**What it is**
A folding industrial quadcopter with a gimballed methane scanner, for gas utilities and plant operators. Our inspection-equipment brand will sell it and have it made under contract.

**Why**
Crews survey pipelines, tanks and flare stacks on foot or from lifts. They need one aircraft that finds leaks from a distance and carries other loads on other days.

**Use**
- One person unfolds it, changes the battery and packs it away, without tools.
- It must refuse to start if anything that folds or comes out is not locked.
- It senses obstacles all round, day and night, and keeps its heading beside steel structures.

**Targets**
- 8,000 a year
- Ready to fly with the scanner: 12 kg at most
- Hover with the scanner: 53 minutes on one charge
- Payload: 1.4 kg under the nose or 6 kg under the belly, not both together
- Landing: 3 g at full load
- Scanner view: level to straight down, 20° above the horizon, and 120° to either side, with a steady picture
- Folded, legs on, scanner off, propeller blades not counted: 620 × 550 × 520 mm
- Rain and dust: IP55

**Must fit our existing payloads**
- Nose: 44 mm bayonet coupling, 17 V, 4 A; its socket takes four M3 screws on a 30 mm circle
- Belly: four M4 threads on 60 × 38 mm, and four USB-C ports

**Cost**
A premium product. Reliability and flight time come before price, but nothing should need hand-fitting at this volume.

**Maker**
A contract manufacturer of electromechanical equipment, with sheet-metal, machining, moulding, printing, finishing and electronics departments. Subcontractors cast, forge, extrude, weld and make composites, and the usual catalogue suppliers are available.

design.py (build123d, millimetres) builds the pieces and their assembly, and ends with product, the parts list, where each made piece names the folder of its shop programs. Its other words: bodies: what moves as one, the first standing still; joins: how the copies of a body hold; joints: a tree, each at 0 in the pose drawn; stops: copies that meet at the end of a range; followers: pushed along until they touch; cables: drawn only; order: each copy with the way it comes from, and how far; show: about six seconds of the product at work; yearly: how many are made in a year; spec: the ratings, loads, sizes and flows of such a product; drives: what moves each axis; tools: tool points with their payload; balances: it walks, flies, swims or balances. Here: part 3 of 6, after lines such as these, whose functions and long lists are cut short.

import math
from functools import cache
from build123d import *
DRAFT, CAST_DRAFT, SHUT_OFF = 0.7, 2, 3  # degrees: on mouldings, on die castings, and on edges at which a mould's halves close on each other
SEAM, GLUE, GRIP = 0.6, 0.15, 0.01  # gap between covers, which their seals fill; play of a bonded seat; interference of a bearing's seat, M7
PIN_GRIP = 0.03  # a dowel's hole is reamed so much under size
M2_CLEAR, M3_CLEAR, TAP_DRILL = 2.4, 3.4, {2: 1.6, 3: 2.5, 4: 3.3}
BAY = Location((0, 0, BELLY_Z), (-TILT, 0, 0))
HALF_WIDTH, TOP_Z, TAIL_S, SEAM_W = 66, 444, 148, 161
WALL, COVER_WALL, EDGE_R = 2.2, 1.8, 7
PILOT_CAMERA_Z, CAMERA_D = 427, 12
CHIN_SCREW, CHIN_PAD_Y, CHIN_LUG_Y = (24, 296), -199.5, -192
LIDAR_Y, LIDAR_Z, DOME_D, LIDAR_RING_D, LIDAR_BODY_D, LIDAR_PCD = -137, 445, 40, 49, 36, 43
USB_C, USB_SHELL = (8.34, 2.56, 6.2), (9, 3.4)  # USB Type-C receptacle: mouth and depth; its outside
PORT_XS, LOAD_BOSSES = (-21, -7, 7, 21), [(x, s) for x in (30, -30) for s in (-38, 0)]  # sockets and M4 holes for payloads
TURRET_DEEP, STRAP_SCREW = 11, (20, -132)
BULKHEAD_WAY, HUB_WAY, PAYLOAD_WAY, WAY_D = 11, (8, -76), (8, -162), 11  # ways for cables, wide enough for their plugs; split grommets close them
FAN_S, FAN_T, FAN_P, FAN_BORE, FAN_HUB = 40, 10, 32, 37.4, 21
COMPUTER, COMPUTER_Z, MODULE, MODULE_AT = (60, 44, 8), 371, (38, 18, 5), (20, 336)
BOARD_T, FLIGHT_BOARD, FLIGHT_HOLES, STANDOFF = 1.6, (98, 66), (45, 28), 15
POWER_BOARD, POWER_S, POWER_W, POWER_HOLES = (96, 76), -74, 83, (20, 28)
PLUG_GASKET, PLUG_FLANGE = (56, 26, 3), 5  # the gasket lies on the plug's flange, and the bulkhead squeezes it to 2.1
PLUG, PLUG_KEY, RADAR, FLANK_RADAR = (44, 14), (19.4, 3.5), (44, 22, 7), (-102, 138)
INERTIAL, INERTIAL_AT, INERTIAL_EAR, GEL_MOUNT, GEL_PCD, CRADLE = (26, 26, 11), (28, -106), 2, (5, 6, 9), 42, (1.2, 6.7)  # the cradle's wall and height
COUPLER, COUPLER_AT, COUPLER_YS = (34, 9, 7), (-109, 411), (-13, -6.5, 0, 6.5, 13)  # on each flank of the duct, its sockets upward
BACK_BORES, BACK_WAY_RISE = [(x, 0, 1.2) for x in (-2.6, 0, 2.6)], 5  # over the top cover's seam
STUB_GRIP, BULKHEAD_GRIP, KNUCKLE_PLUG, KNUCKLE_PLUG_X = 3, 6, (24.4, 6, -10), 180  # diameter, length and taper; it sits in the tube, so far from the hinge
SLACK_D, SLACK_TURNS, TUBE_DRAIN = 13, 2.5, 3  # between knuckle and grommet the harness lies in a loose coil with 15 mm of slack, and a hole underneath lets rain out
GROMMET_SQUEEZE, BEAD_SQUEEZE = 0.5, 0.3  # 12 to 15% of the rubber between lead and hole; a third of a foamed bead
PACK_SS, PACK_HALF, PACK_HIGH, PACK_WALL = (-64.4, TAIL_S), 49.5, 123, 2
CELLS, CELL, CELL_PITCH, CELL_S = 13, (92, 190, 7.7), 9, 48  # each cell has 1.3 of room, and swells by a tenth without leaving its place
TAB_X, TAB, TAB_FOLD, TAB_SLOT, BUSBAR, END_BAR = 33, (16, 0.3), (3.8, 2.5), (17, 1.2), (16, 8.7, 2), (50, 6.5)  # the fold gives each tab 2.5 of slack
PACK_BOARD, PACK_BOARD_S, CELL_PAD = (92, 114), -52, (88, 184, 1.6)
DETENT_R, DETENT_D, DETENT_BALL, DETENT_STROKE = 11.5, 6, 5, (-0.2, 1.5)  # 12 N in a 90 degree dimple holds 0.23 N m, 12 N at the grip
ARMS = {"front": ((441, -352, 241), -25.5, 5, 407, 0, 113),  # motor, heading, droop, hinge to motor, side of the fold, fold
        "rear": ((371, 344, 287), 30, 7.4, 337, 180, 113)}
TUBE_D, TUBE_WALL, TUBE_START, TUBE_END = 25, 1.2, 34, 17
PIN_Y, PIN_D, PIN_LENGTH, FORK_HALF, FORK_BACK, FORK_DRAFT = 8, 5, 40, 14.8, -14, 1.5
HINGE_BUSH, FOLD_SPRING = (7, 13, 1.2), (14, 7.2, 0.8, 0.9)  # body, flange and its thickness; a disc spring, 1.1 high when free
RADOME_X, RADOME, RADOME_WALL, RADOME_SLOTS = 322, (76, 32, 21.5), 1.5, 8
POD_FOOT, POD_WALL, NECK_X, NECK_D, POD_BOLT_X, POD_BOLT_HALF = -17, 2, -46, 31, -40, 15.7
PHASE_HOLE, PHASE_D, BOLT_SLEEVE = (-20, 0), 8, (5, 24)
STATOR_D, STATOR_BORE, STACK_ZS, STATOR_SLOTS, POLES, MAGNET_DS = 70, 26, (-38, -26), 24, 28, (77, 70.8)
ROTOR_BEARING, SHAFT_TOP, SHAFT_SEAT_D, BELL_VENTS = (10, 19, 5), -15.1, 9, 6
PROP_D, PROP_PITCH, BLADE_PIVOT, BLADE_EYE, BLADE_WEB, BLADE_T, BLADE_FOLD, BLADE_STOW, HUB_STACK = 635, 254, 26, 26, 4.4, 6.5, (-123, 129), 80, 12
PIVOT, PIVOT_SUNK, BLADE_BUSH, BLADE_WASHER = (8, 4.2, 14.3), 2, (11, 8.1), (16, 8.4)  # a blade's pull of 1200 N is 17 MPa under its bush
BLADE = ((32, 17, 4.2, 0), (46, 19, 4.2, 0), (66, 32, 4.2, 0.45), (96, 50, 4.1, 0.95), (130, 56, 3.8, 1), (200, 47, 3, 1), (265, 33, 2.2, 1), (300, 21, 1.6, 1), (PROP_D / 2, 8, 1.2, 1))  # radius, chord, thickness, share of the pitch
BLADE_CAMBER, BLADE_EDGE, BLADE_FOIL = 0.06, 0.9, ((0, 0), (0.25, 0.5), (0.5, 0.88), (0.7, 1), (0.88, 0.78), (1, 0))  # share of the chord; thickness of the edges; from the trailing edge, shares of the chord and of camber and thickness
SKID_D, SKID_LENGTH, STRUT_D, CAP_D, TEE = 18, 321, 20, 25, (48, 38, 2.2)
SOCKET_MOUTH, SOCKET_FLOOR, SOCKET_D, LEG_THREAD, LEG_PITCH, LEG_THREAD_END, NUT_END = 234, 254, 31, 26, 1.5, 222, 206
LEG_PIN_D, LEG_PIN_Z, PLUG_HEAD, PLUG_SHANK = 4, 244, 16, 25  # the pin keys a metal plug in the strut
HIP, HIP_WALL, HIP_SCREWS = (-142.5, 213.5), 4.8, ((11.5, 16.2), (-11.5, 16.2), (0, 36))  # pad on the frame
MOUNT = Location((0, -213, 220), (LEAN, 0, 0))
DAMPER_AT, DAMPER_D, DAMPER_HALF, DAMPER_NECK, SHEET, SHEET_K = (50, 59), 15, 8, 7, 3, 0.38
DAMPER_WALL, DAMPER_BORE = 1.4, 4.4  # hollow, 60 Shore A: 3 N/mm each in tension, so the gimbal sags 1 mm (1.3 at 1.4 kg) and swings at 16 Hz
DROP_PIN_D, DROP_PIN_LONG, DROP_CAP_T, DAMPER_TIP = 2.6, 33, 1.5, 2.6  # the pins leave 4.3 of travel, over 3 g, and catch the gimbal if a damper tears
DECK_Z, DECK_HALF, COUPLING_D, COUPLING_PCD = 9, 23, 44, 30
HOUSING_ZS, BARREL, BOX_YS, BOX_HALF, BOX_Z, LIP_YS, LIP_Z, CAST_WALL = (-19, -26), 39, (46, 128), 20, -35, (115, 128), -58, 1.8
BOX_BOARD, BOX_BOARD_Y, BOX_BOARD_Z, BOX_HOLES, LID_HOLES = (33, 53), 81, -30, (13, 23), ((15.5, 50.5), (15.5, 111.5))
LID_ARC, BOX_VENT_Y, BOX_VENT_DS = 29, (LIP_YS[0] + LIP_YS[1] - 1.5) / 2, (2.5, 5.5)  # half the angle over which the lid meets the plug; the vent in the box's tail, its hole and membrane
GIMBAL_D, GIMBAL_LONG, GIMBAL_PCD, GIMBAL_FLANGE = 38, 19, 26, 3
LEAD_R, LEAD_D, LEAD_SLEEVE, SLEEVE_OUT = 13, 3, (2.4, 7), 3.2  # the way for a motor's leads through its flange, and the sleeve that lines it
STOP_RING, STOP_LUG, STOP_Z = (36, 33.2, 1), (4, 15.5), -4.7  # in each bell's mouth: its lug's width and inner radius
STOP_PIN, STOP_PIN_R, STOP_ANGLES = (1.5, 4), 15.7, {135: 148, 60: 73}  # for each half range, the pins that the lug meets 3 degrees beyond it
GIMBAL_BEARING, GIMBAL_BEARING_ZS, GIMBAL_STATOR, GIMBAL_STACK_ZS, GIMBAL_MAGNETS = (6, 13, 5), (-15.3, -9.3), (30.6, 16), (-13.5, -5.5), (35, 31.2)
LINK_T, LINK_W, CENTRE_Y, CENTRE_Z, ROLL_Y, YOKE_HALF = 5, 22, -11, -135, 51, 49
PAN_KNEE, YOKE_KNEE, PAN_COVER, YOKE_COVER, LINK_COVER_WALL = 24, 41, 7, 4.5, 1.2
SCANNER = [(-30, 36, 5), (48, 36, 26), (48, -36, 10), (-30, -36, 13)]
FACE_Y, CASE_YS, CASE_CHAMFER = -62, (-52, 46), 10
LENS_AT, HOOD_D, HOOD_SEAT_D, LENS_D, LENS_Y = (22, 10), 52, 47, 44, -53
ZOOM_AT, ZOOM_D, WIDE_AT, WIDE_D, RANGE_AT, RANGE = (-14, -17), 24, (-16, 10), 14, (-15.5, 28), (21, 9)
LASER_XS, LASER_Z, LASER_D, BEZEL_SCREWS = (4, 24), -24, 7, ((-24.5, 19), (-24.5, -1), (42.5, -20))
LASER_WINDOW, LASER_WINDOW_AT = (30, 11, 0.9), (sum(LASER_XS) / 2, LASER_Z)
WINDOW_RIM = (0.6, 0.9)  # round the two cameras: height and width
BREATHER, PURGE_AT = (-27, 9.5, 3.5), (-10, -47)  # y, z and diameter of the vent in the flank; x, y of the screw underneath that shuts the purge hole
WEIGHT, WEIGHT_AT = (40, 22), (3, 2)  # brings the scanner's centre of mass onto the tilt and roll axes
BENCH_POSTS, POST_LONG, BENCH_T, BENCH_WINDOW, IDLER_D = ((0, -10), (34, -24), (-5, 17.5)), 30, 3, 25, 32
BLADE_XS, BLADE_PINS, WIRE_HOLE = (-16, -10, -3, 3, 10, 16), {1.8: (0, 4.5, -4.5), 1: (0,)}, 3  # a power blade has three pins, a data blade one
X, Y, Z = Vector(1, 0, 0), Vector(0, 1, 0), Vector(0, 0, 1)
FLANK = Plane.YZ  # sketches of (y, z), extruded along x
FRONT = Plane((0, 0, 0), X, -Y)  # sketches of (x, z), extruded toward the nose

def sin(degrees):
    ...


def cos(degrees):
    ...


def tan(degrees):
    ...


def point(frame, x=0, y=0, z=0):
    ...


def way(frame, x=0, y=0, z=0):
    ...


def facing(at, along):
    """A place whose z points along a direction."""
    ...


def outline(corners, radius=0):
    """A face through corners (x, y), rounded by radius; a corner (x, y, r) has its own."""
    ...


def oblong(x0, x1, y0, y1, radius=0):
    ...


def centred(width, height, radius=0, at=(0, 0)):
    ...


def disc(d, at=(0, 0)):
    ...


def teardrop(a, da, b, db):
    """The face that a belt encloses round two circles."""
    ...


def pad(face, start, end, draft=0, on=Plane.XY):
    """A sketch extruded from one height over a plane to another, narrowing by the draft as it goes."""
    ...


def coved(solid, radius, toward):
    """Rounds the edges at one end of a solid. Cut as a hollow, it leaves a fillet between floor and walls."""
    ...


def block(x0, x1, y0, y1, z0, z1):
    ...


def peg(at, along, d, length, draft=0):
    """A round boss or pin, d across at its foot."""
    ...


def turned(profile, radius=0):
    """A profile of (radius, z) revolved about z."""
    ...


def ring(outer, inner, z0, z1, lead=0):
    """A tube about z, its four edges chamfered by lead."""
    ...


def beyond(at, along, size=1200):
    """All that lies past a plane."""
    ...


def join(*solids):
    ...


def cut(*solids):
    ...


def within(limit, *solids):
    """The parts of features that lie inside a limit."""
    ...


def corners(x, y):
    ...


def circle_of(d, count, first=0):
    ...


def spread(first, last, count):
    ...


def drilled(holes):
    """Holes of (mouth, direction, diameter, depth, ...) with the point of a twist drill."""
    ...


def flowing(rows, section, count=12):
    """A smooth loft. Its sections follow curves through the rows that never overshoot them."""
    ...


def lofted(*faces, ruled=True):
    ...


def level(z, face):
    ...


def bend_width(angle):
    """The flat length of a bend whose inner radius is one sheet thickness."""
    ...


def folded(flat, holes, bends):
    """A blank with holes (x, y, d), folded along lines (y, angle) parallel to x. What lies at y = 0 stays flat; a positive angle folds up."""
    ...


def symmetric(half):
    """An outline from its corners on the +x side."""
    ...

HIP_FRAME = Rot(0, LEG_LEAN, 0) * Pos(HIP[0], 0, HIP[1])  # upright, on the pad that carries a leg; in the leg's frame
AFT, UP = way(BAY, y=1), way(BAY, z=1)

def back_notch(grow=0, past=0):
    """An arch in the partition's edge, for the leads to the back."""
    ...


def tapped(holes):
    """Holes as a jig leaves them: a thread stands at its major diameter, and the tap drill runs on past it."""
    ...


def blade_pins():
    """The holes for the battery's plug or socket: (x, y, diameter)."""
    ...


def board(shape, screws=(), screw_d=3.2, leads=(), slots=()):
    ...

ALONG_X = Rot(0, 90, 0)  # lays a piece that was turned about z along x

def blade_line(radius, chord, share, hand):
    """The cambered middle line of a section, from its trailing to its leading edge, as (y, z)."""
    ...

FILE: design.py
def blade(hand):
    """hand is 1 for a blade that turns anticlockwise, seen from above. The origin is in the middle of its eye."""
    def section(radius, chord, thick, share):
        middle = blade_line(radius, chord, share, hand)
        top, under = ([at + Y * (k * (BLADE_EDGE + f * (thick - BLADE_EDGE)) / 2) for at, (_, f) in zip(middle, BLADE_FOIL)] for k in (1, -1))
        edges = [Edge.make_spline(top), Edge.make_line(top[-1], under[-1]), Edge.make_spline(under[::-1]), Edge.make_line(under[0], top[0])]
        return FLANK.offset(radius - BLADE_PIVOT) * Face(Wire(edges))
    with BuildPart() as part:
        join(flowing(BLADE, section, 24), [pad(teardrop((0, 0), BLADE_EYE, (11, 0), BLADE[1][1]), 0, k * BLADE_WEB / 2, 3) for k in (1, -1)])
        join([peg((0, 0, 0), Z * k, BLADE_WASHER[0] + 0.4, BLADE_T / 2, 3) for k in (1, -1)])
        cut(peg((0, 0, -BLADE_T), Z, BLADE_BUSH[0] + 0.1, 2 * BLADE_T))
    return part.part


def make_blade_ccw():
    return blade(1)


def make_blade_cw():
    return blade(-1)


# ---------------------------------------------------------------- legs


def socket_pocket():
    return pad(oblong(-14, 8.6, -8.4, 8.4, 5.5), SOCKET_FLOOR + 40, SOCKET_FLOOR + 3, CAST_DRAFT)


def socket_body(lower):
    """A leg's socket over a lower end that is given as a profile. It is cut to lie on the frame's pad."""
    r = SOCKET_D / 2
    cone = turned([*lower, (r, SOCKET_MOUTH), (r + 3, SOCKET_FLOOR + 41), (0, SOCKET_FLOOR + 41)])
    return cone.cut(HIP_FRAME * block(-80, 0, -40, 40, 0, 120), socket_pocket())


def socket_holes():
    holes = [(point(HIP_FRAME, 0, y, z), way(HIP_FRAME, 1), 4, 9 if y else 13, 7 if y else 11) for y, z in HIP_SCREWS]
    return holes + [((0, -17, LEG_PIN_Z), Y, LEG_PIN_D - PIN_GRIP, 35, "ream")]


def make_leg_socket():
    bore, r, end = (STRUT_D + GLUE) / 2, LEG_THREAD / 2, LEG_THREAD_END
    with BuildPart() as socket:
        join(socket_body([(0, SOCKET_FLOOR), (bore, SOCKET_FLOOR), (bore, end + 0.5), (bore + 0.5, end), (r - 1, end), (r, end + 1), (r, SOCKET_MOUTH - 3), (r - 1.2, SOCKET_MOUTH - 3), (r - 1.2, SOCKET_MOUTH)]))
        cut(tapped(socket_holes()))
    return socket.part


STRUT_TOP = SOCKET_FLOOR - 0.5 - PLUG_HEAD


def plug_hollow():
    return peg((0, 0, -PLUG_SHANK), Z, STRUT_D - 2 * TUBE_WALL - 5, PLUG_SHANK - 1, 1.5)


def make_strut_plug():
    """Bonded into the strut. Its fork finds the socket's pin."""
    r, shank, top, half = STRUT_D / 2, STRUT_D / 2 - TUBE_WALL - 0.05, PLUG_HEAD, LEG_PIN_D / 2 + 0.03
    floor = LEG_PIN_Z - STRUT_TOP - LEG_PIN_D / 2 - 0.5
    fork = [(half, floor, 1), (half + 0.2, top - 4), (half + 2.7, top + 0.1)]
    with BuildPart() as plug:
        with BuildSketch(Plane.XZ):
            Polygon((0, -PLUG_SHANK), (shank - 0.9, -PLUG_SHANK), (shank - 0.4, 1 - PLUG_SHANK), (shank, 0), (r, 0), (r - 0.3, top - 1), (r - 1.3, top), (0, top), align=None)
        revolve(axis=Axis.Z)
        cut(plug_hollow(), pad(outline(symmetric(fork)), -r - 1, r + 1, on=FRONT))
    return plug.part


RING_ZS, RING_D, NUT_RELIEF = (LEG_THREAD_END - 8, LEG_THREAD_END), 23.6, 3


def leg_nut(thread):
    """Draws the ring on the strut up against the socket."""
    r, top, relief = SOCKET_D / 2 + 0.5, SOCKET_MOUTH - 0.5, LEG_THREAD_END - 0.5
    with BuildPart() as nut:
        with BuildSketch(Plane.XZ):
            add(outline([*thread(top, relief), (RING_D / 2 + 0.2, RING_ZS[0]), (STRUT_D / 2 + 0.3, RING_ZS[0]), (STRUT_D / 2 + 0.2, NUT_END), (r - 2.8, NUT_END, 1), (r - 2.5, NUT_END + 4.5), (r - 0.3, NUT_END + 7, 1), (r, top)]))
        revolve(axis=Axis.Z)
        cut([peg((x, y, NUT_END), Z, 5, 19, 2.5) for x, y in circle_of(2 * r + 2.6, 10)])
    return nut.part


def make_leg_nut():
    return leg_nut(lambda top, relief: [(LEG_THREAD / 2, top), (LEG_THREAD / 2, relief - NUT_RELIEF), (RING_D / 2 + 0.27, relief - NUT_RELIEF)])


def make_leg_ring():
    with BuildPart() as stop:
        join(ring(RING_D, STRUT_D + GLUE, 0, RING_ZS[1] - RING_ZS[0], 0.3))
    return stop.part


def tee_bores(grow=0):
    long, high, _ = TEE
    skid = [peg((0, k * (long / 2 + 1), 0), -Y * k, SKID_D + GLUE + 2 * grow + (long + 2) * tan(DRAFT), long / 2 + 1, DRAFT) for k in (1, -1)]
    deep = high + 1 - SKID_D / 2 - 2
    return skid + [peg((0, 0, high + 1), -Z, STRUT_D + GLUE + 2 * grow + 2 * deep * tan(DRAFT), deep + grow, DRAFT)]


def make_tee():
    long, high, wall = TEE
    a, b = SKID_D / 2 + wall, STRUT_D / 2 + wall
    with BuildPart() as tee:
        join(Rot(90, 0, 0) * turned([(0, -long / 2), (a - 0.6, -long / 2, 0.6), (a + 1.5, 0, 60), (a - 0.6, long / 2, 0.6), (0, long / 2)]), turned([(0, 0), (b - 0.4, 0), (b + 0.3, 16, 20), (b - 0.2, high, 0.6), (0, high)]))
        cut(tee_bores())
    return tee.part


def make_skid_cap():
    r, bore = CAP_D / 2, SKID_D / 2 - 0.4
    with BuildPart() as cap:
        with BuildSketch(Plane.XZ):
            add(outline([(0, 5), (bore, 5), (bore, -14), (bore + 1.6, -14), (r, -8, 8), (r, 9, 7), (0, 9)]))
        revolve(axis=Axis.Z)
    return cap.part


# ---------------------------------------------------------------- gimbal mount


def fold_back(angle):
    """How much shorter a leg's flat is than its mid-line, at one bend."""
    return 1.5 * SHEET * tan(abs(angle) / 2) - bend_width(angle) / 2


def bracket_pad(y):
    """The middle of the sheet above a damper."""
    return point(MOUNT, 0, y, DAMPER_HALF + SHEET / 2)


def hanger(foot, along, y, tab, slope):
    """A bracket from a screw at foot to the dampers at y. It runs tab along its first direction, then on a slope to their pads.
    Gives its bends and the flat distance to the dampers."""
    knee, end, level_way = foot + along * tab, bracket_pad(y), way(MOUNT, y=-1)
    drop = (knee - end).dot(way(MOUNT, z=1))
    run = (end - knee).dot(level_way) - drop / tan(slope)
    first = along.get_angle(level_way * cos(slope) - way(MOUNT, z=1) * sin(slope))
    start = tab - fold_back(first)
    second = start - fold_back(first) + drop / sin(slope) - fold_back(slope)
    return first, start, second, second - fold_back(slope) + run


def front_bracket_flat():
    """An A-frame from the chin down to the front dampers: (outline, holes, bends, window)."""
    slope = 50
    first, a, b, end = hanger(Vector(0, CHIN_PAD_Y - SHEET / 2, CHIN_SCREW[1]), -Z, -DAMPER_AT[1], 9, slope)
    x, bar = DAMPER_AT[0], a + 0.66 * (b - a)
    outer = [(CHIN_SCREW[0] + 6.5, -6, 5), (CHIN_SCREW[0] + 6.5, a + 3, 3), (x + 7.5, b - 8, 10), (x + 7.5, end + 8, 7), (x - 7.5, end + 8, 7), (x - 7.5, b - 3, 1.5), (x - 3, b - 9, 2), (x - 9, bar + 3.5, 2)]
    return symmetric(outer), [(k * CHIN_SCREW[0], 0, M3_CLEAR) for k in (1, -1)] + [(k * x, end, DAMPER_NECK) for k in (1, -1)], [(a, first), (b, slope)], symmetric([(CHIN_SCREW[0] - 1, a + 5, 2), (x - 12, bar - 3.5, 2)])


def rear_bracket_flat():
    """A strap from the belly down to the rear dampers."""
    slope = 76
    first, a, b, end = hanger(point(BAY, 0, STRAP_SCREW[1], -SHEET / 2), -AFT, DAMPER_AT[1], 12, slope)
    x = DAMPER_AT[0]
    outer = [(STRAP_SCREW[0] + 9, -6.5, 5), (x + 7.5, a - 11.5, 3), (x + 7.5, end + 8, 7), (x - 7.5, end + 8, 7), (x - 7.5, a + 12, 1)]
    return symmetric(outer), [(k * STRAP_SCREW[0], 0, M3_CLEAR) for k in (1, -1)] + [(k * x, end, DAMPER_NECK) for k in (1, -1)], [(a, first), (b, -slope)], None


def damper_plate_flat():
    """An X from the coupling's deck down to the four dampers."""
    x, y = DAMPER_AT
    drop, slope = DECK_Z + DAMPER_HALF + SHEET, 42
    a = DECK_HALF + 2 - fold_back(slope)
    b = a - 2 * fold_back(slope) + drop / sin(slope)
    end = b - fold_back(slope) + y - DECK_HALF - 2 - drop / tan(slope)
    arm = [(DECK_HALF + 3, a + 2.5, 2), (x + 7.5, b - 2.5, 2), (x + 7.5, end + 8, 7), (x - 7.5, end + 8, 7), (x - 7.5, b - 2.5, 2), (DECK_HALF - 11, a + 2.5, 2), (DECK_HALF - 11, a - 5, 2)]
    holes = [(i, j, DAMPER_NECK) for i, j in corners(x, end)] + [(i, j, M3_CLEAR) for i, j in circle_of(COUPLING_PCD, 4, 45)] + [(0, 0, 12)]
    return symmetric([(i, -j, r) for i, j, r in reversed(arm)] + arm), holes, [(k * a, -slope) for k in (1, -1)] + [(k * b, slope) for k in (1, -1)], None


def pressing(flat, holes, bends, window):
    with BuildPart() as sheet:
        join(folded(outline(flat) - outline(window) if window else outline(flat), holes, bends))
    return sheet.part


def make_front_bracket():
    return pressing(*front_bracket_flat())


def make_rear_bracket():
    return pressing(*rear_bracket_flat())


def make_damper_plate():
    return pressing(*damper_plate_flat())


def damper_hollow(grow=0):
    h, bore = DAMPER_HALF, DAMPER_BORE / 2 + grow
    half = [(bore + 0.7, h - 2.9), (bore, h - 2), (bore, h + 2 * SHEET), (0, h + 2 * SHEET)]
    return turned([(r, -z) for r, z in reversed(half)] + [(DAMPER_D / 2 + 1.2 - 1.3 * DAMPER_WALL + grow, 0, 5 - DAMPER_WALL)] + half)


def make_damper():
    h, neck = DAMPER_HALF, DAMPER_NECK / 2
    half = [(4.2, h - 2.6, 0.6), (5.6, h - 1.2), (5.6, h), (neck, h), (neck, h + SHEET), (5, h + SHEET), (3.4, h + SHEET + DAMPER_TIP), (0, h + SHEET + DAMPER_TIP)]
    with BuildPart() as damper:
        with BuildSketch(Plane.XZ):
            add(outline([(r, -z, *rest) for r, z, *rest in reversed(half)] + [(DAMPER_D / 2 + 1.2, 0, 5)] + half))
        revolve(axis=Axis.Z)
        cut(damper_hollow())
    return damper.part


# ---------------------------------------------------------------- gimbal

MOTOR_HOLES = circle_of(GIMBAL_PCD, 4, 45)


def housing_skin(inset=0):
    """Barrel, neck, control box and its deep tail, from the rim down."""
    rim, floor = HOUSING_ZS
    top, r = rim + inset / 2, 5 - inset
    return peg((0, 0, top), -Z, BARREL - 2 * inset, top - floor - inset * GIMBAL_FLANGE / CAST_WALL, CAST_DRAFT).fuse(
        pad(oblong(inset - 11, 11 - inset, 10, BOX_YS[0] + 8), top, floor + 0.5 + inset, 3),
        pad(oblong(inset - BOX_HALF, BOX_HALF - inset, BOX_YS[0] + inset, BOX_YS[1] - inset, r), top, BOX_Z + inset, 2.5),
        pad(oblong(inset + 1.5 - BOX_HALF, BOX_HALF - 1.5 - inset, LIP_YS[0] + inset, LIP_YS[1] - 1.5 - inset, r), BOX_Z + 3, LIP_Z + inset, 2.5))


def box_spots():
    return [(x, BOX_BOARD_Y + y) for x, y in corners(*BOX_HOLES)]


def lid_spots():
    return [(k * x, y) for x, y in LID_HOLES for k in (1, -1)]


def housing_holes():
    return [((*at, BOX_BOARD_Z), -Z, 2, 6.5, 6) for at in box_spots()] + [((*at, HOUSING_ZS[0]), -Z, 2, 8, 6) for at in lid_spots()] + [((0, BOX_VENT_Y, LIP_Z - 1), Z, BOX_VENT_DS[0], 4)]


@cache
def housing_casting():
    with BuildPart() as housing:
        join(housing_skin())
        cut(housing_skin(CAST_WALL))
        posts = [peg((*at, BOX_Z + 0.5), Z, 5.4, BOX_BOARD_Z - BOX_Z - 0.5, 4) for at in box_spots()] + [peg((*at, BOX_Z + 0.5), Z, 6.4, HOUSING_ZS[0] - BOX_Z - 0.5, 2.5) for at in lid_spots()]
        join(posts)
        cut([peg((*at, HOUSING_ZS[1]), Z, d, GIMBAL_FLANGE + 0.1, -4) for at, d in [((0, 0), 10), ((0, LEAD_R), LEAD_D), *((at, 2.6) for at in MOTOR_HOLES)]])
    return housing.part


def make_pan_housing():
    with BuildPart() as housing:
        add(housing_casting())
        cut(tapped(housing_holes()))
    return housing.part


def lid_flat():
    front, back = BOX_YS
    r = BARREL / 2 + 0.2  # its front edge follows the coupling's plug
    return [(0, r / cos(LID_ARC), r), *symmetric([(11, (r - 11 * sin(LID_ARC)) / cos(LID_ARC), 0.8), (11, front, 1), (BOX_HALF, front, 5), (BOX_HALF, back, 5)])]


def make_box_lid():
    with BuildPart() as lid:
        with BuildSketch():
            add(outline(lid_flat()))
            with Locations(*lid_spots()):
                Circle(M2_CLEAR / 2, mode=Mode.SUBTRACT)
        extrude(amount=1)
    return lid.part


def make_lid_seal():
    """Fills the seam between the lid and the coupling's plug, and covers it with a fillet."""
    r, rim = BARREL / 2, HOUSING_ZS[0]
    section = Plane.XZ * outline([(r, rim), (r + 0.2, rim), (r + 0.2, rim + 1), (r + 1.8, rim + 1), (r, rim + 2.8)])
    return solid(Solid.revolve(Rot(0, 0, 87 - LID_ARC) * section, 2 * LID_ARC + 6, Axis.Z))


def make_gimbal_board():
    return board(centred(*BOX_BOARD, 2), corners(*BOX_HOLES), 2.2)


def hub_outside():
    """From the end of the stator's seat back to the flange."""
    r, end, top = GIMBAL_STATOR[1] / 2 - 0.02, GIMBAL_BEARING_ZS[0], GIMBAL_STACK_ZS[1]
    return [(r - 0.3, end), (r, end + 0.3), (r, top), (10.5, top), (10.5, -GIMBAL_FLANGE), (GIMBAL_D / 2 - 0.3, -GIMBAL_FLANGE), (GIMBAL_D / 2, 0.3 - GIMBAL_FLANGE), (GIMBAL_D / 2, 0)]


def hub_inside():
    """From the sensor's recess through both bearing seats."""
    r, (low, high), wide = (GIMBAL_BEARING[1] - GRIP) / 2, GIMBAL_BEARING_ZS, GIMBAL_BEARING[2]
    return [(9.5, 0), (9.5, -2.2), (r + 0.3, -2.2), (r, -2.5), (r, high), (r - 0.8, high), (r - 0.8, low + wide), (r, low + wide), (r, low + 0.3), (r + 0.3, low)]


def stop_spots(*angles):
    return [(k * STOP_PIN_R * sin(a), STOP_PIN_R * cos(a)) for a in angles for k in (1, -1)]


def make_gimbal_hub():
    with BuildPart() as hub:
        with BuildSketch(Plane.XZ):
            Polygon(*hub_outside(), *hub_inside(), align=None)
        revolve(axis=Axis.Z)
        with PolarLocations(GIMBAL_PCD / 2, 4, 45):
            Hole(1, GIMBAL_FLANGE + 1)
        with Locations((0, -LEAD_R)):
            Hole(LEAD_D / 2, GIMBAL_FLANGE + 1)
        with Locations(*stop_spots(*STOP_ANGLES.values())):
            Hole(STOP_PIN[0] / 2, GIMBAL_FLANGE + 1)
    return hub.part


GIMBAL_RIM, GIMBAL_FLOOR, GIMBAL_SEAT_D = -GIMBAL_FLANGE - 0.4, GIMBAL_FLANGE - GIMBAL_LONG, 8
SHAFT_HEAD_D, SHAFT_HEAD_Z = 14, 0.8 - GIMBAL_LONG  # the bell hangs on the shaft's head


def gimbal_bell_inside():
    r, step = GIMBAL_MAGNETS[0] / 2 + 0.02, GIMBAL_STACK_ZS[0] - 0.5
    mouth = STOP_RING[0] / 2 + 0.02
    return [(mouth + 0.2, GIMBAL_RIM), (mouth, GIMBAL_RIM - 0.2), (mouth, STOP_Z), (r, STOP_Z), (r, step), (r - 0.8, step), (r - 0.8, GIMBAL_FLOOR), (GIMBAL_SEAT_D / 2, GIMBAL_FLOOR)]


def head_recess():
    r = SHAFT_HEAD_D / 2 + 0.3
    return [(r, -GIMBAL_LONG), (r, SHAFT_HEAD_Z), (GIMBAL_SEAT_D / 2, SHAFT_HEAD_Z)]


def make_gimbal_bell():
    r = GIMBAL_D / 2
    with BuildPart() as bell:
        with BuildSketch(Plane.XZ):
            Polygon(*gimbal_bell_inside(), *head_recess()[::-1], (r - 0.4, -GIMBAL_LONG), (r, 0.4 - GIMBAL_LONG), (r, GIMBAL_RIM), align=None)
        revolve(axis=Axis.Z)
        with Locations((0, 0, GIMBAL_FLOOR)), PolarLocations(GIMBAL_PCD / 2, 4, 45):
            Cylinder(1, 2 * GIMBAL_FLANGE, mode=Mode.SUBTRACT)
    return bell.part


def stop_window():
    """The inside of a stop ring: four arcs and the lug, which lies on +y."""
    r, half, tip = STOP_RING[1] / 2, STOP_LUG[0] / 2, STOP_LUG[1]
    start = math.degrees(math.asin(half / r))
    arc = (180 - start) / 4
    return symmetric([(half, tip, 0.3), (half, r * cos(start)), *((r / cos(arc) * sin(start + k * arc), r / cos(arc) * cos(start + k * arc), r - 0.01) for k in (1, 3))])


def make_stop_ring():
    """Its lug meets a pin in the hub at each end of the axis' range, so that the leads can't be wound up."""
    with BuildPart() as stop:
        with BuildSketch():
            Circle(STOP_RING[0] / 2)
            add(outline(stop_window()), mode=Mode.SUBTRACT)
        extrude(amount=STOP_RING[2])
    return stop.part


GIMBAL_SHAFT_ZS, GIMBAL_SHAFT_BORE = (-2.4, 0.05 - GIMBAL_LONG), 4
GIMBAL_CLIP, GIMBAL_CLIP_Z = (5.7, 0.8), GIMBAL_BEARING_ZS[1] + GIMBAL_BEARING[2] + 0.1  # groove for DIN 471 6 x 0.7: the axis hangs on it if its bond lets go
GIMBAL_JOURNAL, GIMBAL_SEAT_FIT = GIMBAL_BEARING[0] - 0.03, GIMBAL_SEAT_D + 0.04  # bonded in the bearings under their preload; pressed into the bell


def gimbal_shaft_profile(stock=0):
    (top, end), r, seat, low = GIMBAL_SHAFT_ZS, GIMBAL_JOURNAL / 2 + stock, GIMBAL_SEAT_FIT / 2 + stock, GIMBAL_BEARING_ZS[0]
    return [(r - stock - 0.3, top), (r, top - 0.3 - stock), (r, low), (seat - stock - 0.2, low), (seat, low - 0.2 - stock), (seat, SHAFT_HEAD_Z), (SHAFT_HEAD_D / 2, SHAFT_HEAD_Z), (SHAFT_HEAD_D / 2, end)]


def make_gimbal_shaft():
    with BuildPart() as shaft:
        with BuildSketch(Plane.XZ):
            Polygon(*gimbal_shaft_profile(), *[(GIMBAL_SHAFT_BORE / 2, z) for z in reversed(GIMBAL_SHAFT_ZS)], align=None)
        revolve(axis=Axis.Z)
        cut(ring(8, GIMBAL_CLIP[0], GIMBAL_CLIP_Z, GIMBAL_CLIP_Z + GIMBAL_CLIP[1]))
    return shaft.part


PAN_BELL_Z = HOUSING_ZS[1] - GIMBAL_LONG
LINKS = {"pan": (PAN_KNEE, ROLL_Y + GIMBAL_LONG, PAN_BELL_Z - CENTRE_Z, PAN_COVER),  # knee, run, drop, depth of the cover
         "yoke": (YOKE_KNEE, YOKE_HALF, ROLL_Y - CENTRE_Y, YOKE_COVER)}
LINK_PULL = (Y + Z).normalized()


def link_line(kind, out):
    """A line along a link, so far outside its outer face: from the first motor's axis round the crank to the second's."""
    knee, run, drop, _ = LINKS[kind]
    back, shift = run + LINK_T, out * tan(22.5)
    return [(0, out), (knee + shift, out), (back + out, knee - back + shift), (back + out, -drop)]


def link_holes(kind):
    _, run, drop, _ = LINKS[kind]
    holes = [((x, y, 1), -Z, M2_CLEAR, LINK_T + 2) for x, y in MOTOR_HOLES if y > 0 or kind == "pan"]
    holes += [((x, run + LINK_T + 1, z - drop), -Y, M2_CLEAR, LINK_T + 2) for x, z in MOTOR_HOLES]
    holes += [((0, run + LINK_T + 1, LEAD_R - drop), -Y, LEAD_D, LINK_T + 2)] * (kind == "pan")
    return holes + [((0, run + LINK_T + 1, -drop), -Y, GIMBAL_BEARING[0] + 0.02, LINK_T + 3, "ream")]


def lead_groove(kind):
    """Takes the leads out from under a link's first motor."""
    return [pad(outline([(-2.6, 0.5), (2.6, 0.5), (1.4, -3.2), (-1.4, -3.2)]), 0, -LINKS[kind][0] - 6, on=FRONT), turned([(0, 0.5), (6, 0.5), (1.6, -3.2), (0, -3.2)])]


@cache
def link_casting(kind):
    """A cranked link with a disc at each end."""
    _, run, drop, _ = LINKS[kind]
    inner, outer = link_line(kind, -LINK_T), link_line(kind, 0)
    lowest = min(Vector(0, *at).dot(LINK_PULL) for at in inner)
    with BuildPart() as link:
        join(pad(outline(outer + inner[::-1]), -20, 20, on=FLANK) & pad(centred(LINK_W, 400), lowest - 1, 60, CAST_DRAFT, Plane((0, 0, 0), X, LINK_PULL)))
        join(peg((0, 0, 0), -Z, BARREL if kind == "pan" else GIMBAL_D, LINK_T), peg((0, run, -drop), Y, GIMBAL_D, LINK_T))
        cut(lead_groove(kind))
        if kind == "yoke":
            cut(beyond((0, 0.1, 0), -Y, 60))
    return link.part


def link(kind):
    with BuildPart() as part:
        add(link_casting(kind))
        cut(drilled(link_holes(kind)))
    return part.part


def make_pan_arm():
    return link("pan")


def make_yoke_half():
    return link("yoke")


def link_hood(kind, inset=0):
    knee, run, drop, deep = LINKS[kind]
    _, _, bend, foot = link_line(kind, deep - inset)
    shoulder = knee + (deep - inset) / sin(45) + 0.6 + inset
    profile = outline([(knee - 3, -0.2 - inset), (shoulder, -0.6 - inset, 3), (*bend, 6), foot, (knee - 3, -drop)])
    bar = pad(profile, -20, 20, on=FLANK) & pad(centred(LINK_W - 2.4 - 2 * inset, 400), 3 - knee, -run - 30, DRAFT, FRONT)
    boss = peg((0, run + LINK_T - 1, -drop), Y, GIMBAL_D - 0.2 - 2 * inset, deep + 1 - inset, 6)
    if inset == LINK_COVER_WALL:  # roof and walls meet in fillets
        bar, boss = bar.fillet(inset / 2, [e for e in bar.edges() if abs(e.center().X) > 1 and e.center().Y > knee - 2 and e.center().Z > 1 - drop]), coved(boss, inset / 2, Y)
    return bar.fuse(boss)


def link_inside(kind, out=0):
    line = link_line(kind, out)
    return pad(outline([(-30, out), *line[1:3], (line[3][0], -200), (-30, -200)]), -60, 60, on=FLANK)


def cover_notch(kind):
    knee = LINKS[kind][0]
    return pad(centred(5.5, 6.5), 3 - knee, -knee - 3.5, SHUT_OFF, FRONT)


def link_cover(kind):
    with BuildPart() as cover:
        join(link_hood(kind))
        cut(link_hood(kind, LINK_COVER_WALL), link_inside(kind), cover_notch(kind))
    return cover.part


def make_pan_cap():
    """Hides the screws under the pan motor."""
    r = BARREL / 2
    with BuildPart() as cap:
        with BuildSketch(Plane.XZ):
            add(outline([(r - 1.3, 0), (r, 0), (r - 0.1, -2.9, 0.8), (0, -2.9), (0, -1.8), (r - 1.4, -1.8)]))
        revolve(axis=Axis.Z)
    return cap.part


def make_pan_arm_cover():
    return link_cover("pan")


def make_yoke_cover():
    return link_cover("yoke")


# ---------------------------------------------------------------- scanner

TILT_SEAT_X = GIMBAL_LONG - YOKE_HALF
BENCH_Y = CASE_YS[0] + POST_LONG
SCANNER_BOARD_Y = BENCH_Y + BENCH_T + POST_LONG


def scanner_section(y, inset):
    return FRONT.offset(-y) * outline([(x - math.copysign(inset, x), z - math.copysign(inset, z), max(r - inset, 2)) for x, z, r in SCANNER])


def case_skin(inset=0):
    front, back = CASE_YS
    taper = (back - CASE_CHAMFER - front) * tan(1)
    return lofted(scanner_section(front - inset / 2, inset), scanner_section(back - CASE_CHAMFER - inset * 0.4, inset + taper), scanner_section(back - inset, taper + CASE_CHAMFER + inset * 0.4))


def breather_frame():
    """On the case's flank; z points outward."""
    y, z, _ = BREATHER
    return facing((SCANNER[0][0] + (y - CASE_YS[0]) * tan(1), y, z), Y * tan(1) - X)


def purge_seat():
    return Pos(*PURGE_AT, SCANNER[2][1] + (PURGE_AT[1] - CASE_YS[0] - 2) * tan(1)) * Rot(180, 0, 0)


def case_holes():
    holes = [((x, CASE_YS[0], z), Y, 2, 7, 5) for x, z in BEZEL_SCREWS] + [((WEIGHT_AT[0], CASE_YS[1] + 1, WEIGHT_AT[1]), -Y, 4.2, 4)]
    holes += [(point(breather_frame(), z=1), X, BREATHER[2], 4), (point(purge_seat(), z=0.5), Z, 2, 7, 6)]
    return holes + [((TILT_SEAT_X - 1, y, z), X, d, 5 if z else 12) for y, z, d in [(0, 0, 6), (-LEAD_R, 0, LEAD_D), *((*at, M2_CLEAR) for at in MOTOR_HOLES)]]


def idler_opening(grow=0):
    return peg((YOKE_HALF + 1, 0, 0), -X, IDLER_D + 0.35 + 2 * grow, 7.5, 1)


@cache
def case_casting():
    front, back = CASE_YS
    with BuildPart() as case:
        join(case_skin(), peg((TILT_SEAT_X + 2, 0, 0), -X, GIMBAL_D + 1, 2, 10))
        join([pad(centred(2.2, 52, 1, (x, -8)), 34, 37.5, 12).cut(beyond((0, 0, 37.2), (0, tan(1), 1))) for x in spread(-20, 16, 7)])  # cooling ribs
        cut(case_skin(CAST_WALL))
        ribs = [pad(teardrop((x, z), 9.5, (x + math.copysign(6, x), z), 10), -back, -front, 1.2, FRONT) for x, z in BEZEL_SCREWS]
        ribs += [pad(centred(9.4, 10, 2.5, (PURGE_AT[0], SCANNER[2][1])), -back, -front, 1, FRONT)]
        join(within(case_skin(CAST_WALL / 2), ribs))
        cut(idler_opening())
    return case.part


def make_scanner_case():
    with BuildPart() as case:
        add(case_casting())
        cut(tapped(case_holes()))
    return case.part


def weight_holes():
    return [((0, 0, 0), Z, 4, 12, 10)]


def make_balance_weight():
    with BuildPart() as weight:
        with BuildSketch():
            Circle(WEIGHT[0] / 2)
        extrude(amount=WEIGHT[1])
        cut(tapped(weight_holes()))
    return weight.part


def bezel_skin(inset=0):
    if inset:
        return lofted(scanner_section(CASE_YS[0] + inset / 2, inset), scanner_section(FACE_Y + inset * 1.5, inset + 0.6))
    return lofted(scanner_section(CASE_YS[0], 0), scanner_section(FACE_Y + 1, 0.3), scanner_section(FACE_Y, 1.1))


def bezel_holes():
    return [((x, CASE_YS[0], z), -Y, 3, 8.2, 6.5) for x, z in BENCH_POSTS]

def on_face(face, deep, draft=5):
    """A recess or window, from the scanner's face inward."""
    return pad(face, -FACE_Y, -FACE_Y - deep, draft, FRONT)


@cache
def bezel_casting():
    with BuildPart() as bezel:
        join(bezel_skin())
        cut(bezel_skin(CAST_WALL))
        join(within(bezel_skin(), [peg((x, FACE_Y + 2, z), Y, 7, CASE_YS[0] - FACE_Y - 2, 3) for x, z in (*BENCH_POSTS, *BEZEL_SCREWS)]))
        for d, (x, z) in ((ZOOM_D, ZOOM_AT), (WIDE_D, WIDE_AT)):
            (high, wide), r = WINDOW_RIM, d / 2 + 0.15
            join(facing((x, FACE_Y, z), -Y) * turned([(r, 0), (r + wide, 0), (r + wide - 0.1, high), (r + 0.1, high)]))
        cut(on_face(disc(ZOOM_D + 0.3, ZOOM_AT), 1.2), on_face(disc(WIDE_D + 0.3, WIDE_AT), 1.2), on_face(centred(RANGE[0] + 0.3, RANGE[1] + 0.3, 1.6, RANGE_AT), 1.2),
            on_face(centred(LASER_WINDOW[0] + 0.4, LASER_WINDOW[1] + 0.4, 2, LASER_WINDOW_AT), 1), [on_face(disc(4.8, at), 2) for at in BEZEL_SCREWS])
        cut(on_face(disc(ZOOM_D - 3, ZOOM_AT), 3), on_face(disc(WIDE_D - 3, WIDE_AT), 3), on_face(centred(RANGE[0] - 2, RANGE[1] - 2, 1, RANGE_AT), 3), [on_face(disc(LASER_D + 0.7, (x, LASER_Z)), 3) for x in LASER_XS],
            on_face(disc(HOOD_SEAT_D + 0.3, LENS_AT), 3, 3), [on_face(disc(3.4, at), 10, 2.5) for at in BEZEL_SCREWS])
    return bezel.part


def make_scanner_bezel():
    with BuildPart() as bezel:
        add(bezel_casting())
        cut(tapped(bezel_holes()))
    return bezel.part


def hood_profile():
    """z runs forward from the scanner's face: the outside from the back, then the inside from the front."""
    r, seat, lens, step, end = HOOD_D / 2, HOOD_SEAT_D / 2 - 0.05, LENS_D / 2 + 0.05, FACE_Y - LENS_Y, FACE_Y - LENS_Y - 5
    return [(seat - 0.3, end), (seat, end + 0.3), (seat, 0), (r, 0), (r, 2.5), (r - 0.5, 3)], [(r - 2.5, 3), (lens - 1, step + 2), (lens - 1, step), (lens, step), (lens, end)]


def make_lens_hood():
    outside, inside = hood_profile()
    with BuildPart() as hood:
        with BuildSketch(Plane.XZ):
            Polygon(*outside, *inside, align=None)
        revolve(axis=Axis.Z)
    return hood.part


BENCH = [(-19, -31, 4), (37.5, -31, 3), (37.5, -14, 6), (40, 10, 10), (28, 31, 12), (-19, 32, 3)]


def bench_bores():
    """The seats that line up cameras, rangefinder and lasers; the receiver's light passes through the largest hole."""
    return [(ZOOM_AT, 6), (WIDE_AT, 4), (RANGE_AT, 4), *(((x, LASER_Z), 5) for x in LASER_XS)]


def make_optical_bench():
    with BuildPart() as bench:
        with BuildSketch():
            add(outline(BENCH))
            for at, d in [(LENS_AT, BENCH_WINDOW), *bench_bores(), *((at, M3_CLEAR) for at in BENCH_POSTS)]:
                with Locations(at):
                    Circle(d / 2, mode=Mode.SUBTRACT)
        extrude(amount=BENCH_T)
    return bench.part


SCANNER_BOARD = [(-18, -30), (38, -30), (38, 20), (27, 30), (-18, 30)]


def make_scanner_board():
    return board(outline([(-x, z) for x, z in SCANNER_BOARD], 2), [(-x, z) for x, z in BENCH_POSTS])


IDLER_ZS = (-7, 0)


def idler_inside():
    r = (GIMBAL_BEARING[1] - GRIP) / 2
    return [(r + 0.3, 0), (r, -0.3), (r, -GIMBAL_BEARING[2]), (r - 1, -GIMBAL_BEARING[2]), (r - 1, IDLER_ZS[0])]


def make_idler_housing():
    r = IDLER_D / 2
    with BuildPart() as housing:
        with BuildSketch(Plane.XZ):
            Polygon(*idler_inside(), (9, IDLER_ZS[0]), (9, -3.5), (r - 0.3, -3.5), (r, -3.2), (r, -0.3), (r - 0.3, 0), align=None)
        revolve(axis=Axis.Z)
    return housing.part


# ---------------------------------------------------------------- bought: fasteners and bearings


def solid(*features, less=()):
    with BuildPart() as part:
        join(features)
        if less:
            cut(less)
    return part.part


def hexagon(across):
    return outline(circle_of(across / cos(30), 6))


HEADS = {"ISO4762": {2: (3.8, 2), 3: (5.5, 3), 4: (7, 4)}, "ISO7380": {3: (5.7, 1.65), 4: (7.6, 2.2)}, "ISO7045": {2: (4, 1.6), 3: (5.6, 2.4)}, "TAPPING": {2.9: (5.5, 2.4)}}


def make_screw(standard, d, length):
    wide, high = HEADS[standard][d]
    r, tip = wide / 2, (0.4 * d, 0.8 * d) if standard == "TAPPING" else (0.12 * d, 0.12 * d)
    crown = {"ISO4762": [(r, 0.9 * high), (0.9 * r, high)], "ISO7380": [(r, 0.15 * high), (0.85 * r, 0.55 * high), (0.42 * r, high)]}.get(standard, [(r, 0.5 * high), (0.6 * r, high)])
    recess = hexagon(0.75 * d if standard == "ISO4762" else 0.6 * d) if standard in ("ISO4762", "ISO7380") else centred(d, 0.25 * d).fuse(centred(0.25 * d, d))
    return solid(turned([(0, -length), (d / 2 - tip[0], -length), (d / 2, tip[1] - length), (d / 2, 0), (r, 0), *crown, (0, high)]), less=pad(recess.faces()[0], high, 0.45 * high))


def make_shoulder_screw(d, length, thread, reach, head, high):
    neck, relief = 0.37 * thread, thread / 2
    profile = [(0, -reach), (thread / 2 - 0.3, -reach), (thread / 2, 0.3 - reach), (thread / 2, -relief), (neck, -relief), (neck, 0), (d / 2, 0), (d / 2, length),
               (head / 2, length), (head / 2, length + high - 0.3), (head / 2 - 0.3, length + high), (0, length + high)]
    return solid(turned(profile), less=pad(hexagon(d / 2), length + high, length + high / 2))


def make_nut():
    return solid(pad(hexagon(5.5), 0, 2.4), less=peg((0, 0, 0), Z, 3, 2.4))


def make_sleeve(outer, inner, z0, z1):
    return solid(ring(outer, inner, z0, z1))


def make_dowel(d, length):
    c = d / 10
    return solid(turned([(0, 0), (d / 2 - c, 0), (d / 2, c), (d / 2, length - c), (d / 2 - c, length), (0, length)]))


def make_standoff(length):
    return solid(pad(hexagon(5.5), 0, length), turned([(0, -6), (1.2, -6), (1.5, -5.7), (1.5, -0.75), (1.2, -0.75), (1.2, 0), (0, 0)]), less=peg((0, 0, length), -Z, 3, 6))


def make_drop_pin():
    return solid(peg((0, 0, 0), Z, 9, 1, 30), peg((0, 0, 0), -Z, DROP_PIN_D, DROP_PIN_LONG))


def lead_bores(bores, z0, z1):
    return [peg((x, y, z0), Z, d, z1 - z0) for x, y, d in bores]


def make_grommet(grip, bores, barbed=True):
    """For a hole of WAY_D in a wall from z = 0 to grip: a flange above, and a barb below where there is room."""
    r = WAY_D / 2 + GROMMET_SQUEEZE
    nose = [(0, -1.2), (r - 0.9, -1.2), (r + 0.4, 0), (r, 0)] if barbed else [(0, 0), (r - 0.6, 0), (r, 0.5)]
    return solid(turned([*nose, (r, grip), (r + 0.8, grip), (r + 0.8, grip + 1.2), (0, grip + 1.2)]), less=lead_bores(bores, -1.2, grip + 1.2))


def make_back_grommet():
    """Slides into the partition's notch; its foot presses on the top seal."""
    foot = HALF_WIDTH * tan(DRAFT) + 0.2  # the seam dips toward the middle
    cheeks = [pad(back_notch(1.2, foot), z, z + 1.2) for z in (-1.2, COVER_WALL)]
    return solid(pad(back_notch(GROMMET_SQUEEZE, foot), 0, COVER_WALL), cheeks, less=lead_bores(BACK_BORES, -1.2, COVER_WALL + 1.2))


def make_bung(d, long, taper, bores):
    """A cone that wedges into its hole; a positive taper widens it toward +z."""
    return solid(peg((0, 0, 0), Z, d, long, -taper), less=lead_bores(bores, 0, long))


def make_hinge_bush():
    body, flange, thick = HINGE_BUSH
    bore = PIN_D / 2 + 0.01
    return solid(turned([(bore, -5.5), (body / 2 - 0.3, -5.5), (body / 2, -5.1), (body / 2, 0), (flange / 2, 0), (flange / 2, thick - 0.3), (flange / 2 - 0.6, thick), (bore + 0.3, thick), (bore, thick - 0.3)]))


def make_disc_spring(outer, inner, thick, high):
    return solid(turned([(outer / 2, 0), (outer / 2, thick), (inner / 2, high), (inner / 2, high - thick)]))


def make_detent_body():
    r, ball = DETENT_D / 2, DETENT_BALL / 2
    return solid(turned([(0, -6.2), (r - 0.3, -6.2), (r, -5.9), (r, 0), (r + 0.25, 0), (r + 0.25, 0.8), (ball - 0.03, 0.8), (ball - 0.03, 0.5), (ball + 0.03, 0.5), (ball + 0.03, -5.7), (0, -5.7)]))


def make_detent_ball():
    return solid(Pos(0, 0, DETENT_STROKE[0]) * Solid.make_sphere(DETENT_BALL / 2))


def make_circlip(groove, thick):
    k = groove / 9.6
    with BuildPart() as clip:
        with BuildSketch():
            with Locations((0, 0.35 * k)):
                Circle(6.25 * k)
            add(oblong(-4.2 * k, 4.2 * k, -7.2 * k, -3 * k, 0.8 * k))
            Circle(groove / 2, mode=Mode.SUBTRACT)
            add([oblong(-1.2 * k, 1.2 * k, -9, 0), *(disc(1.5 * k, (x * k, -6 * k)) for x in (2.7, -2.7))], mode=Mode.SUBTRACT)
        extrude(amount=thick)
    return clip.part


def make_wave_washer(outer, inner, thick, high):
    rims = [Edge.make_spline([(d / 2 * cos(a), d / 2 * sin(a), (high - thick) / 2 * (1 + cos(3 * a))) for a in range(0, 360, 10)], periodic=True) for d in (inner, outer)]
    with BuildPart() as washer:
        extrude(Face.make_surface_from_curves(*rims), amount=thick, dir=Z)
    return washer.part


RACE_D = {ROTOR_BEARING: 12.9, GIMBAL_BEARING: 8.2}


def make_inner_ring(bearing):
    return make_sleeve(RACE_D[bearing], bearing[0], 0, bearing[2])


def make_outer_ring(bearing):
    return solid(ring(bearing[1], RACE_D[bearing] + 0.2, 0, bearing[2], 0.2))


# ---------------------------------------------------------------- bought: tubes and motor sets


def make_arm_tube(end):
    length = ARMS[end][3]
    holes = [peg((length + POD_BOLT_X, 0, -20), Z, BOLT_SLEEVE[0] + 0.1, 40)] + [peg((RADOME_X + 27, 0, 0), Z, 5, 20)] * (end == "front")
    holes += [peg((KNUCKLE_PLUG_X - TUBE_DRAIN / 2, 0, 0), -Z, TUBE_DRAIN, 20)]
    return solid(ALONG_X * ring(TUBE_D, TUBE_D - 2 * TUBE_WALL, TUBE_START, length - TUBE_END), less=holes)


def make_strut():
    return solid(ring(STRUT_D, STRUT_D - 2 * TUBE_WALL, SKID_D / 2 + 2, STRUT_TOP))


def make_skid():
    return solid(Rot(90, 0, 0) * ring(SKID_D, SKID_D - 2, -SKID_LENGTH / 2 - 5, SKID_LENGTH / 2 + 5))


def stack(outer, bore, zs, slots, back):
    """Laminations: teeth with shoes on a ring that is back thick."""
    r, root, tooth, shoe = outer / 2, bore / 2 + back, 1.2 * outer / slots / 2, 0.4 * math.pi * outer / slots
    tip = math.sqrt(r * r - shoe * shoe)
    half = [(root, tooth), (tip - r / 20, tooth), (tip - r / 20, shoe), (tip, shoe)]
    one = [(x, -y) for x, y in half] + [(r, 0)] + half[::-1]
    return pad(outline([tuple(Vector(*at).rotate(Axis.Z, 360 * k / slots))[:2] for k in range(slots) for at in one]), *zs).cut(peg((0, 0, zs[0]), Z, bore, zs[1] - zs[0]))


def coils(outer, bore, zs, slots, back, overhang):
    r = outer / 2
    heads = turned([(bore / 2 + back + 0.3, zs[0] - overhang), (0.92 * r, zs[0] - overhang), (0.92 * r, zs[1] + overhang), (bore / 2 + back + 0.3, zs[1] + overhang)], overhang * 0.6)
    gaps = [Rot(0, 0, 360 * (k + 0.5) / slots) * block(0, r, -r / 90, r / 90, zs[0] - overhang - 1, zs[1]) for k in range(slots)]
    return heads.cut(stack(outer, bore, zs, slots, back)).cut(*gaps)


ROTOR_STACK, GIMBAL_STACK = (STATOR_D, STATOR_BORE, STACK_ZS, STATOR_SLOTS, 6), (*GIMBAL_STATOR, GIMBAL_STACK_ZS, 12, 2.6)


def make_stator(sizes):
    return solid(stack(*sizes))


def make_winding(sizes, overhang):
    return solid(coils(*sizes, overhang))


def make_magnet_ring(ds, zs, poles):
    """Arc magnets bonded in a steel flux ring."""
    middle = ds[0] - 0.4 * (ds[0] - ds[1])
    return solid(ring(*ds, *zs), less=[Rot(0, 0, 360 * k / poles) * block(ds[1] / 2 - 1, middle / 2, -0.5, 0.5, *zs) for k in range(poles)])


def make_angle_sensor():
    return solid(ring(18.8, 5, -2.2, -1.2), block(4, 7, -1.5, 1.5, -1.2, -0.4))


# ---------------------------------------------------------------- bought: sensors and electrics


def make_camera():
    r = CAMERA_D / 2
    return solid(turned([(0, -9), (r, -9), (r, 0), (r + 1.5, 0), (r + 1.3, 1.4), (r - 1.2, 1.4), (r - 1.5, 0.8), (2.4, 2.3, 6), (0, 2.3)]))


def make_insert_unit(d, long, proud):
    """A round unit with a rim, which is bonded into a hole from outside."""
    return solid(turned([(0, -long), (d / 2, -long), (d / 2, 0), (d / 2 + 1.5, 0), (d / 2 + 1.2, 1), (d / 2 - 1, 1), (d / 2 - 1.2, proud), (0, proud)]))


def make_beacon():
    return solid(turned([(0, -4), (2.5, -4), (2.5, COVER_WALL + 1.6, 1.6), (0, COVER_WALL + 1.6)]))


def make_module(wide, long, high, radius=2):
    return solid(pad(centred(wide, long, radius), 0, high))


LIDAR_RING, LIDAR_TOP = 4.5, 23


def make_lidar_base():
    r, body = LIDAR_RING_D / 2, LIDAR_BODY_D / 2
    profile = [(0, -20), (body, -20), (body, 0), (r, 0), (r, LIDAR_RING - 1), (r - 2, LIDAR_RING), (0, LIDAR_RING)]
    return solid(turned(profile), less=[peg((*at, 0), Z, 2, 3.2) for at in circle_of(LIDAR_PCD, 3, 90)])


def make_lidar_dome():
    r = DOME_D / 2
    return solid(turned([(r - 1.2, LIDAR_RING), (r, LIDAR_RING), (r, LIDAR_TOP, 17), (0, LIDAR_TOP), (0, LIDAR_TOP - 1.2), (r - 1.2, LIDAR_TOP - 1.2, 15.8)]))


def make_lidar_head():
    return solid(peg((0, 0, LIDAR_RING + 0.1), Z, 24, 12), less=beyond((0, 0, LIDAR_RING + 11), (1, 0, 1.4), 60))


def make_fan_frame():
    spokes = [Rot(0, 0, 120 * k - 90) * block(9, 19.2, -1.9, 1.9, 0, 2) for k in range(3)]
    return solid(pad(centred(FAN_S, FAN_S, 3.4), 0, FAN_T).cut(peg((0, 0, 0), Z, FAN_BORE, FAN_T)), peg((0, 0, 0), Z, FAN_HUB, 2), spokes,
                 less=[peg((*at, 0), Z, 3.5, FAN_T) for at in corners(FAN_P / 2, FAN_P / 2)])


def make_fan_rotor():
    vane = Pos(0, 0, 6) * Rot(40, 0, 0) * block(FAN_HUB / 2 - 1.6, FAN_BORE / 2 - 1.1, -4.4, 4.4, -0.35, 0.35)
    return solid(peg((0, 0, 2.2), Z, FAN_HUB, FAN_T - 2.7), [Rot(0, 0, 360 * k / 7) * vane for k in range(7)])


def make_computer():
    return solid(pad(centred(*COMPUTER[:2], 3), 0, 4), pad(centred(COMPUTER[0] - 6, 28, 2), 4, COMPUTER[2]), less=[peg((*at, 0), Z, M2_CLEAR, 4) for at in corners(FAN_P / 2, 18)])


def make_payload_hub():
    """Its receptacles pass through the hood's wall and end flush with it, so that a plug goes right in."""
    shells = [pad(centred(*USB_SHELL, 1.6, (x, 0)), -1.6, 0) for x in PORT_XS]
    return solid(pad(centred(60, 24, 3), 0, 5.3), shells, less=[pad(centred(*USB_C[:2], 1.2, (x, 0)), -1.6, USB_C[2] - 1.6) for x in PORT_XS])


def plug_blades():
    """The blades, and a longer peg off the middle that keeps an upturned battery from touching; all are pointed."""
    blades = [lofted(*(level(z, centred(a, b, at=(x, 0))) for z, a, b in ((0, 1.5, 10), (5.5, 1.5, 10), (7, 0.5, 8)))) for x in BLADE_XS]
    return blades + [Pos(*PLUG_KEY) * turned([(0, 0), (1.5, 0), (1.5, 6.9), (0.6, 8.4), (0, 8.4)])]


def socket_slots():
    slots = [lofted(*(level(z, centred(a, b, at=(x, 0))) for z, a, b in ((0, 2.9, 11.4), (0.8, 1.9, 10.4), (7.4, 1.9, 10.4)))) for x in BLADE_XS]
    return slots + [Pos(*PLUG_KEY) * turned([(0, 0), (1.9, 0), (1.7, 0.5), (1.7, 8.8), (0, 8.8)])]


# The live pack has the shrouded socket, and the aircraft the blades.
PLUG_LONG, SOCKET_LONG = PACK_SS[0] - POWER_S - 0.2, PACK_BOARD_S - BOARD_T - PACK_SS[0]


def make_battery_socket():
    return solid(pad(centred(*PLUG, 1.5), 0, SOCKET_LONG), [peg((x, y, SOCKET_LONG), Z, d - 0.25, BOARD_T + 0.8) for x, y, d in blade_pins()], less=socket_slots())


def make_battery_plug():
    return solid(pad(centred(*PLUG, 1.5), 0, -PLUG_LONG), pad(centred(*PLUG_GASKET[:2], 3), PLUG_FLANGE - PLUG_LONG, -PLUG_LONG), [peg((x, y, -PLUG_LONG), -Z, d - 0.25, BOARD_T + 0.8) for x, y, d in blade_pins()], plug_blades())


def make_cell():
    (wide, long, thick), (tab, foil) = CELL, TAB
    (span, rise), fold = TAB_FOLD, (PACK_BOARD_S + CELL_S - long / 2) / 2
    line = [(PACK_BOARD_S - BOARD_T - BUSBAR[2], 0), (fold - span / 2, 0), (fold, rise), (fold + span / 2, 0), (CELL_S, 0)]
    strip = outline([(s, w + foil / 2 + 0.2 * bool(w)) for s, w in line] + [(s, w - foil / 2 - 0.2 * bool(w)) for s, w in reversed(line)])
    tabs = [pad(strip, y - tab / 2, y + tab / 2, on=FRONT) for y in (TAB_X, -TAB_X)]
    return solid(pad(centred(long, wide, 3, (CELL_S, 0)), -thick / 2, thick / 2), tabs)


def make_inertial_module():
    """It hangs from its ears, which lie on z = 0."""
    ears = [Rot(0, 0, a) * pad(centred(GEL_PCD + GEL_MOUNT[2], GEL_MOUNT[2], GEL_MOUNT[2] / 2 - 0.1), 0, INERTIAL_EAR) for a in (0, 90)]
    return solid(pad(centred(*INERTIAL[:2], 2), INERTIAL_EAR - INERTIAL[2], INERTIAL_EAR), ears)


def make_coupler():
    """Its back lies on z = 0, and its keyed sockets open toward +y."""
    long, high, thick = COUPLER
    sockets = [pad(outline([(x - 2.3, 1.3), (x + 2.3, 1.3), (x + 2.3, 4.5), (x + 1.1, 5.7), (x - 2.3, 5.7)]), -high / 2, 5 - high / 2, on=FRONT) for x in COUPLER_YS]
    return solid(pad(centred(long, high, 1), 0, thick), less=sockets)


def make_gel_mount():
    d, high, foot = GEL_MOUNT
    return solid(peg((0, 0, 0), Z, d, high), peg((0, 0, 0), Z, foot, 0.6), peg((0, 0, high), -Z, foot, 0.6))


def make_rod(d, long):
    return solid(peg((0, 0, 0), Z, d, long))


COUPLING_ZS = (-3, -10)  # where the ring starts, and where the plug seats


def bayonet(play=0, end_room=0):
    """The plug's spigot centres it; only its shoulder seats."""
    return [peg((0, 0, COUPLING_ZS[1]), Z, 20 + 2 * play, 9 + end_room)]


def make_coupling_socket():
    r = COUPLING_D / 2
    profile = [(0, DECK_Z), (r - 1, DECK_Z), (r, DECK_Z - 1), (r, COUPLING_ZS[0]), (r - 5, COUPLING_ZS[0]), (r - 5, COUPLING_ZS[1]), (0, COUPLING_ZS[1])]
    return solid(turned(profile), less=[bayonet(0.05, 0.3), [peg((*at, DECK_Z), -Z, 3, 7) for at in circle_of(COUPLING_PCD, 4, 45)]])


def make_coupling_ring():
    return solid(ring(COUPLING_D, COUPLING_D - 10, COUPLING_ZS[1] + 0.3, COUPLING_ZS[0], 0.4), less=[peg((*at, COUPLING_ZS[1]), Z, 2, 8) for at in circle_of(COUPLING_D + 0.8, 30)])


PLUG_SCREW_Z = -13


def make_coupling_plug():
    wells = [[peg((*at, COUPLING_ZS[1]), -Z, 4.4, COUPLING_ZS[1] - PLUG_SCREW_Z), peg((*at, PLUG_SCREW_Z), -Z, M2_CLEAR, 7)] for at in MOTOR_HOLES]
    return solid(peg((0, 0, HOUSING_ZS[0]), Z, BARREL, COUPLING_ZS[1] - HOUSING_ZS[0]), bayonet(), less=wells)


def make_receiver_lens():
    r = LENS_D / 2
    with BuildPart() as lens:
        with BuildSketch(Plane.XZ):
            with BuildLine():
                Polyline((r - 1.2, 0), (r, 0), (r, -3), (0, -3), (0, 6))
                RadiusArc((0, 6), (r - 1.2, 0), 39)
            make_face()
        revolve(axis=Axis.Z)
    return lens.part


def make_optic(section, long, spigot):
    """A unit that stands on the bench, lined up by a spigot."""
    return solid(pad(section, 0, long), peg((0, 0, 0), -Z, spigot - 0.05, BENCH_T))
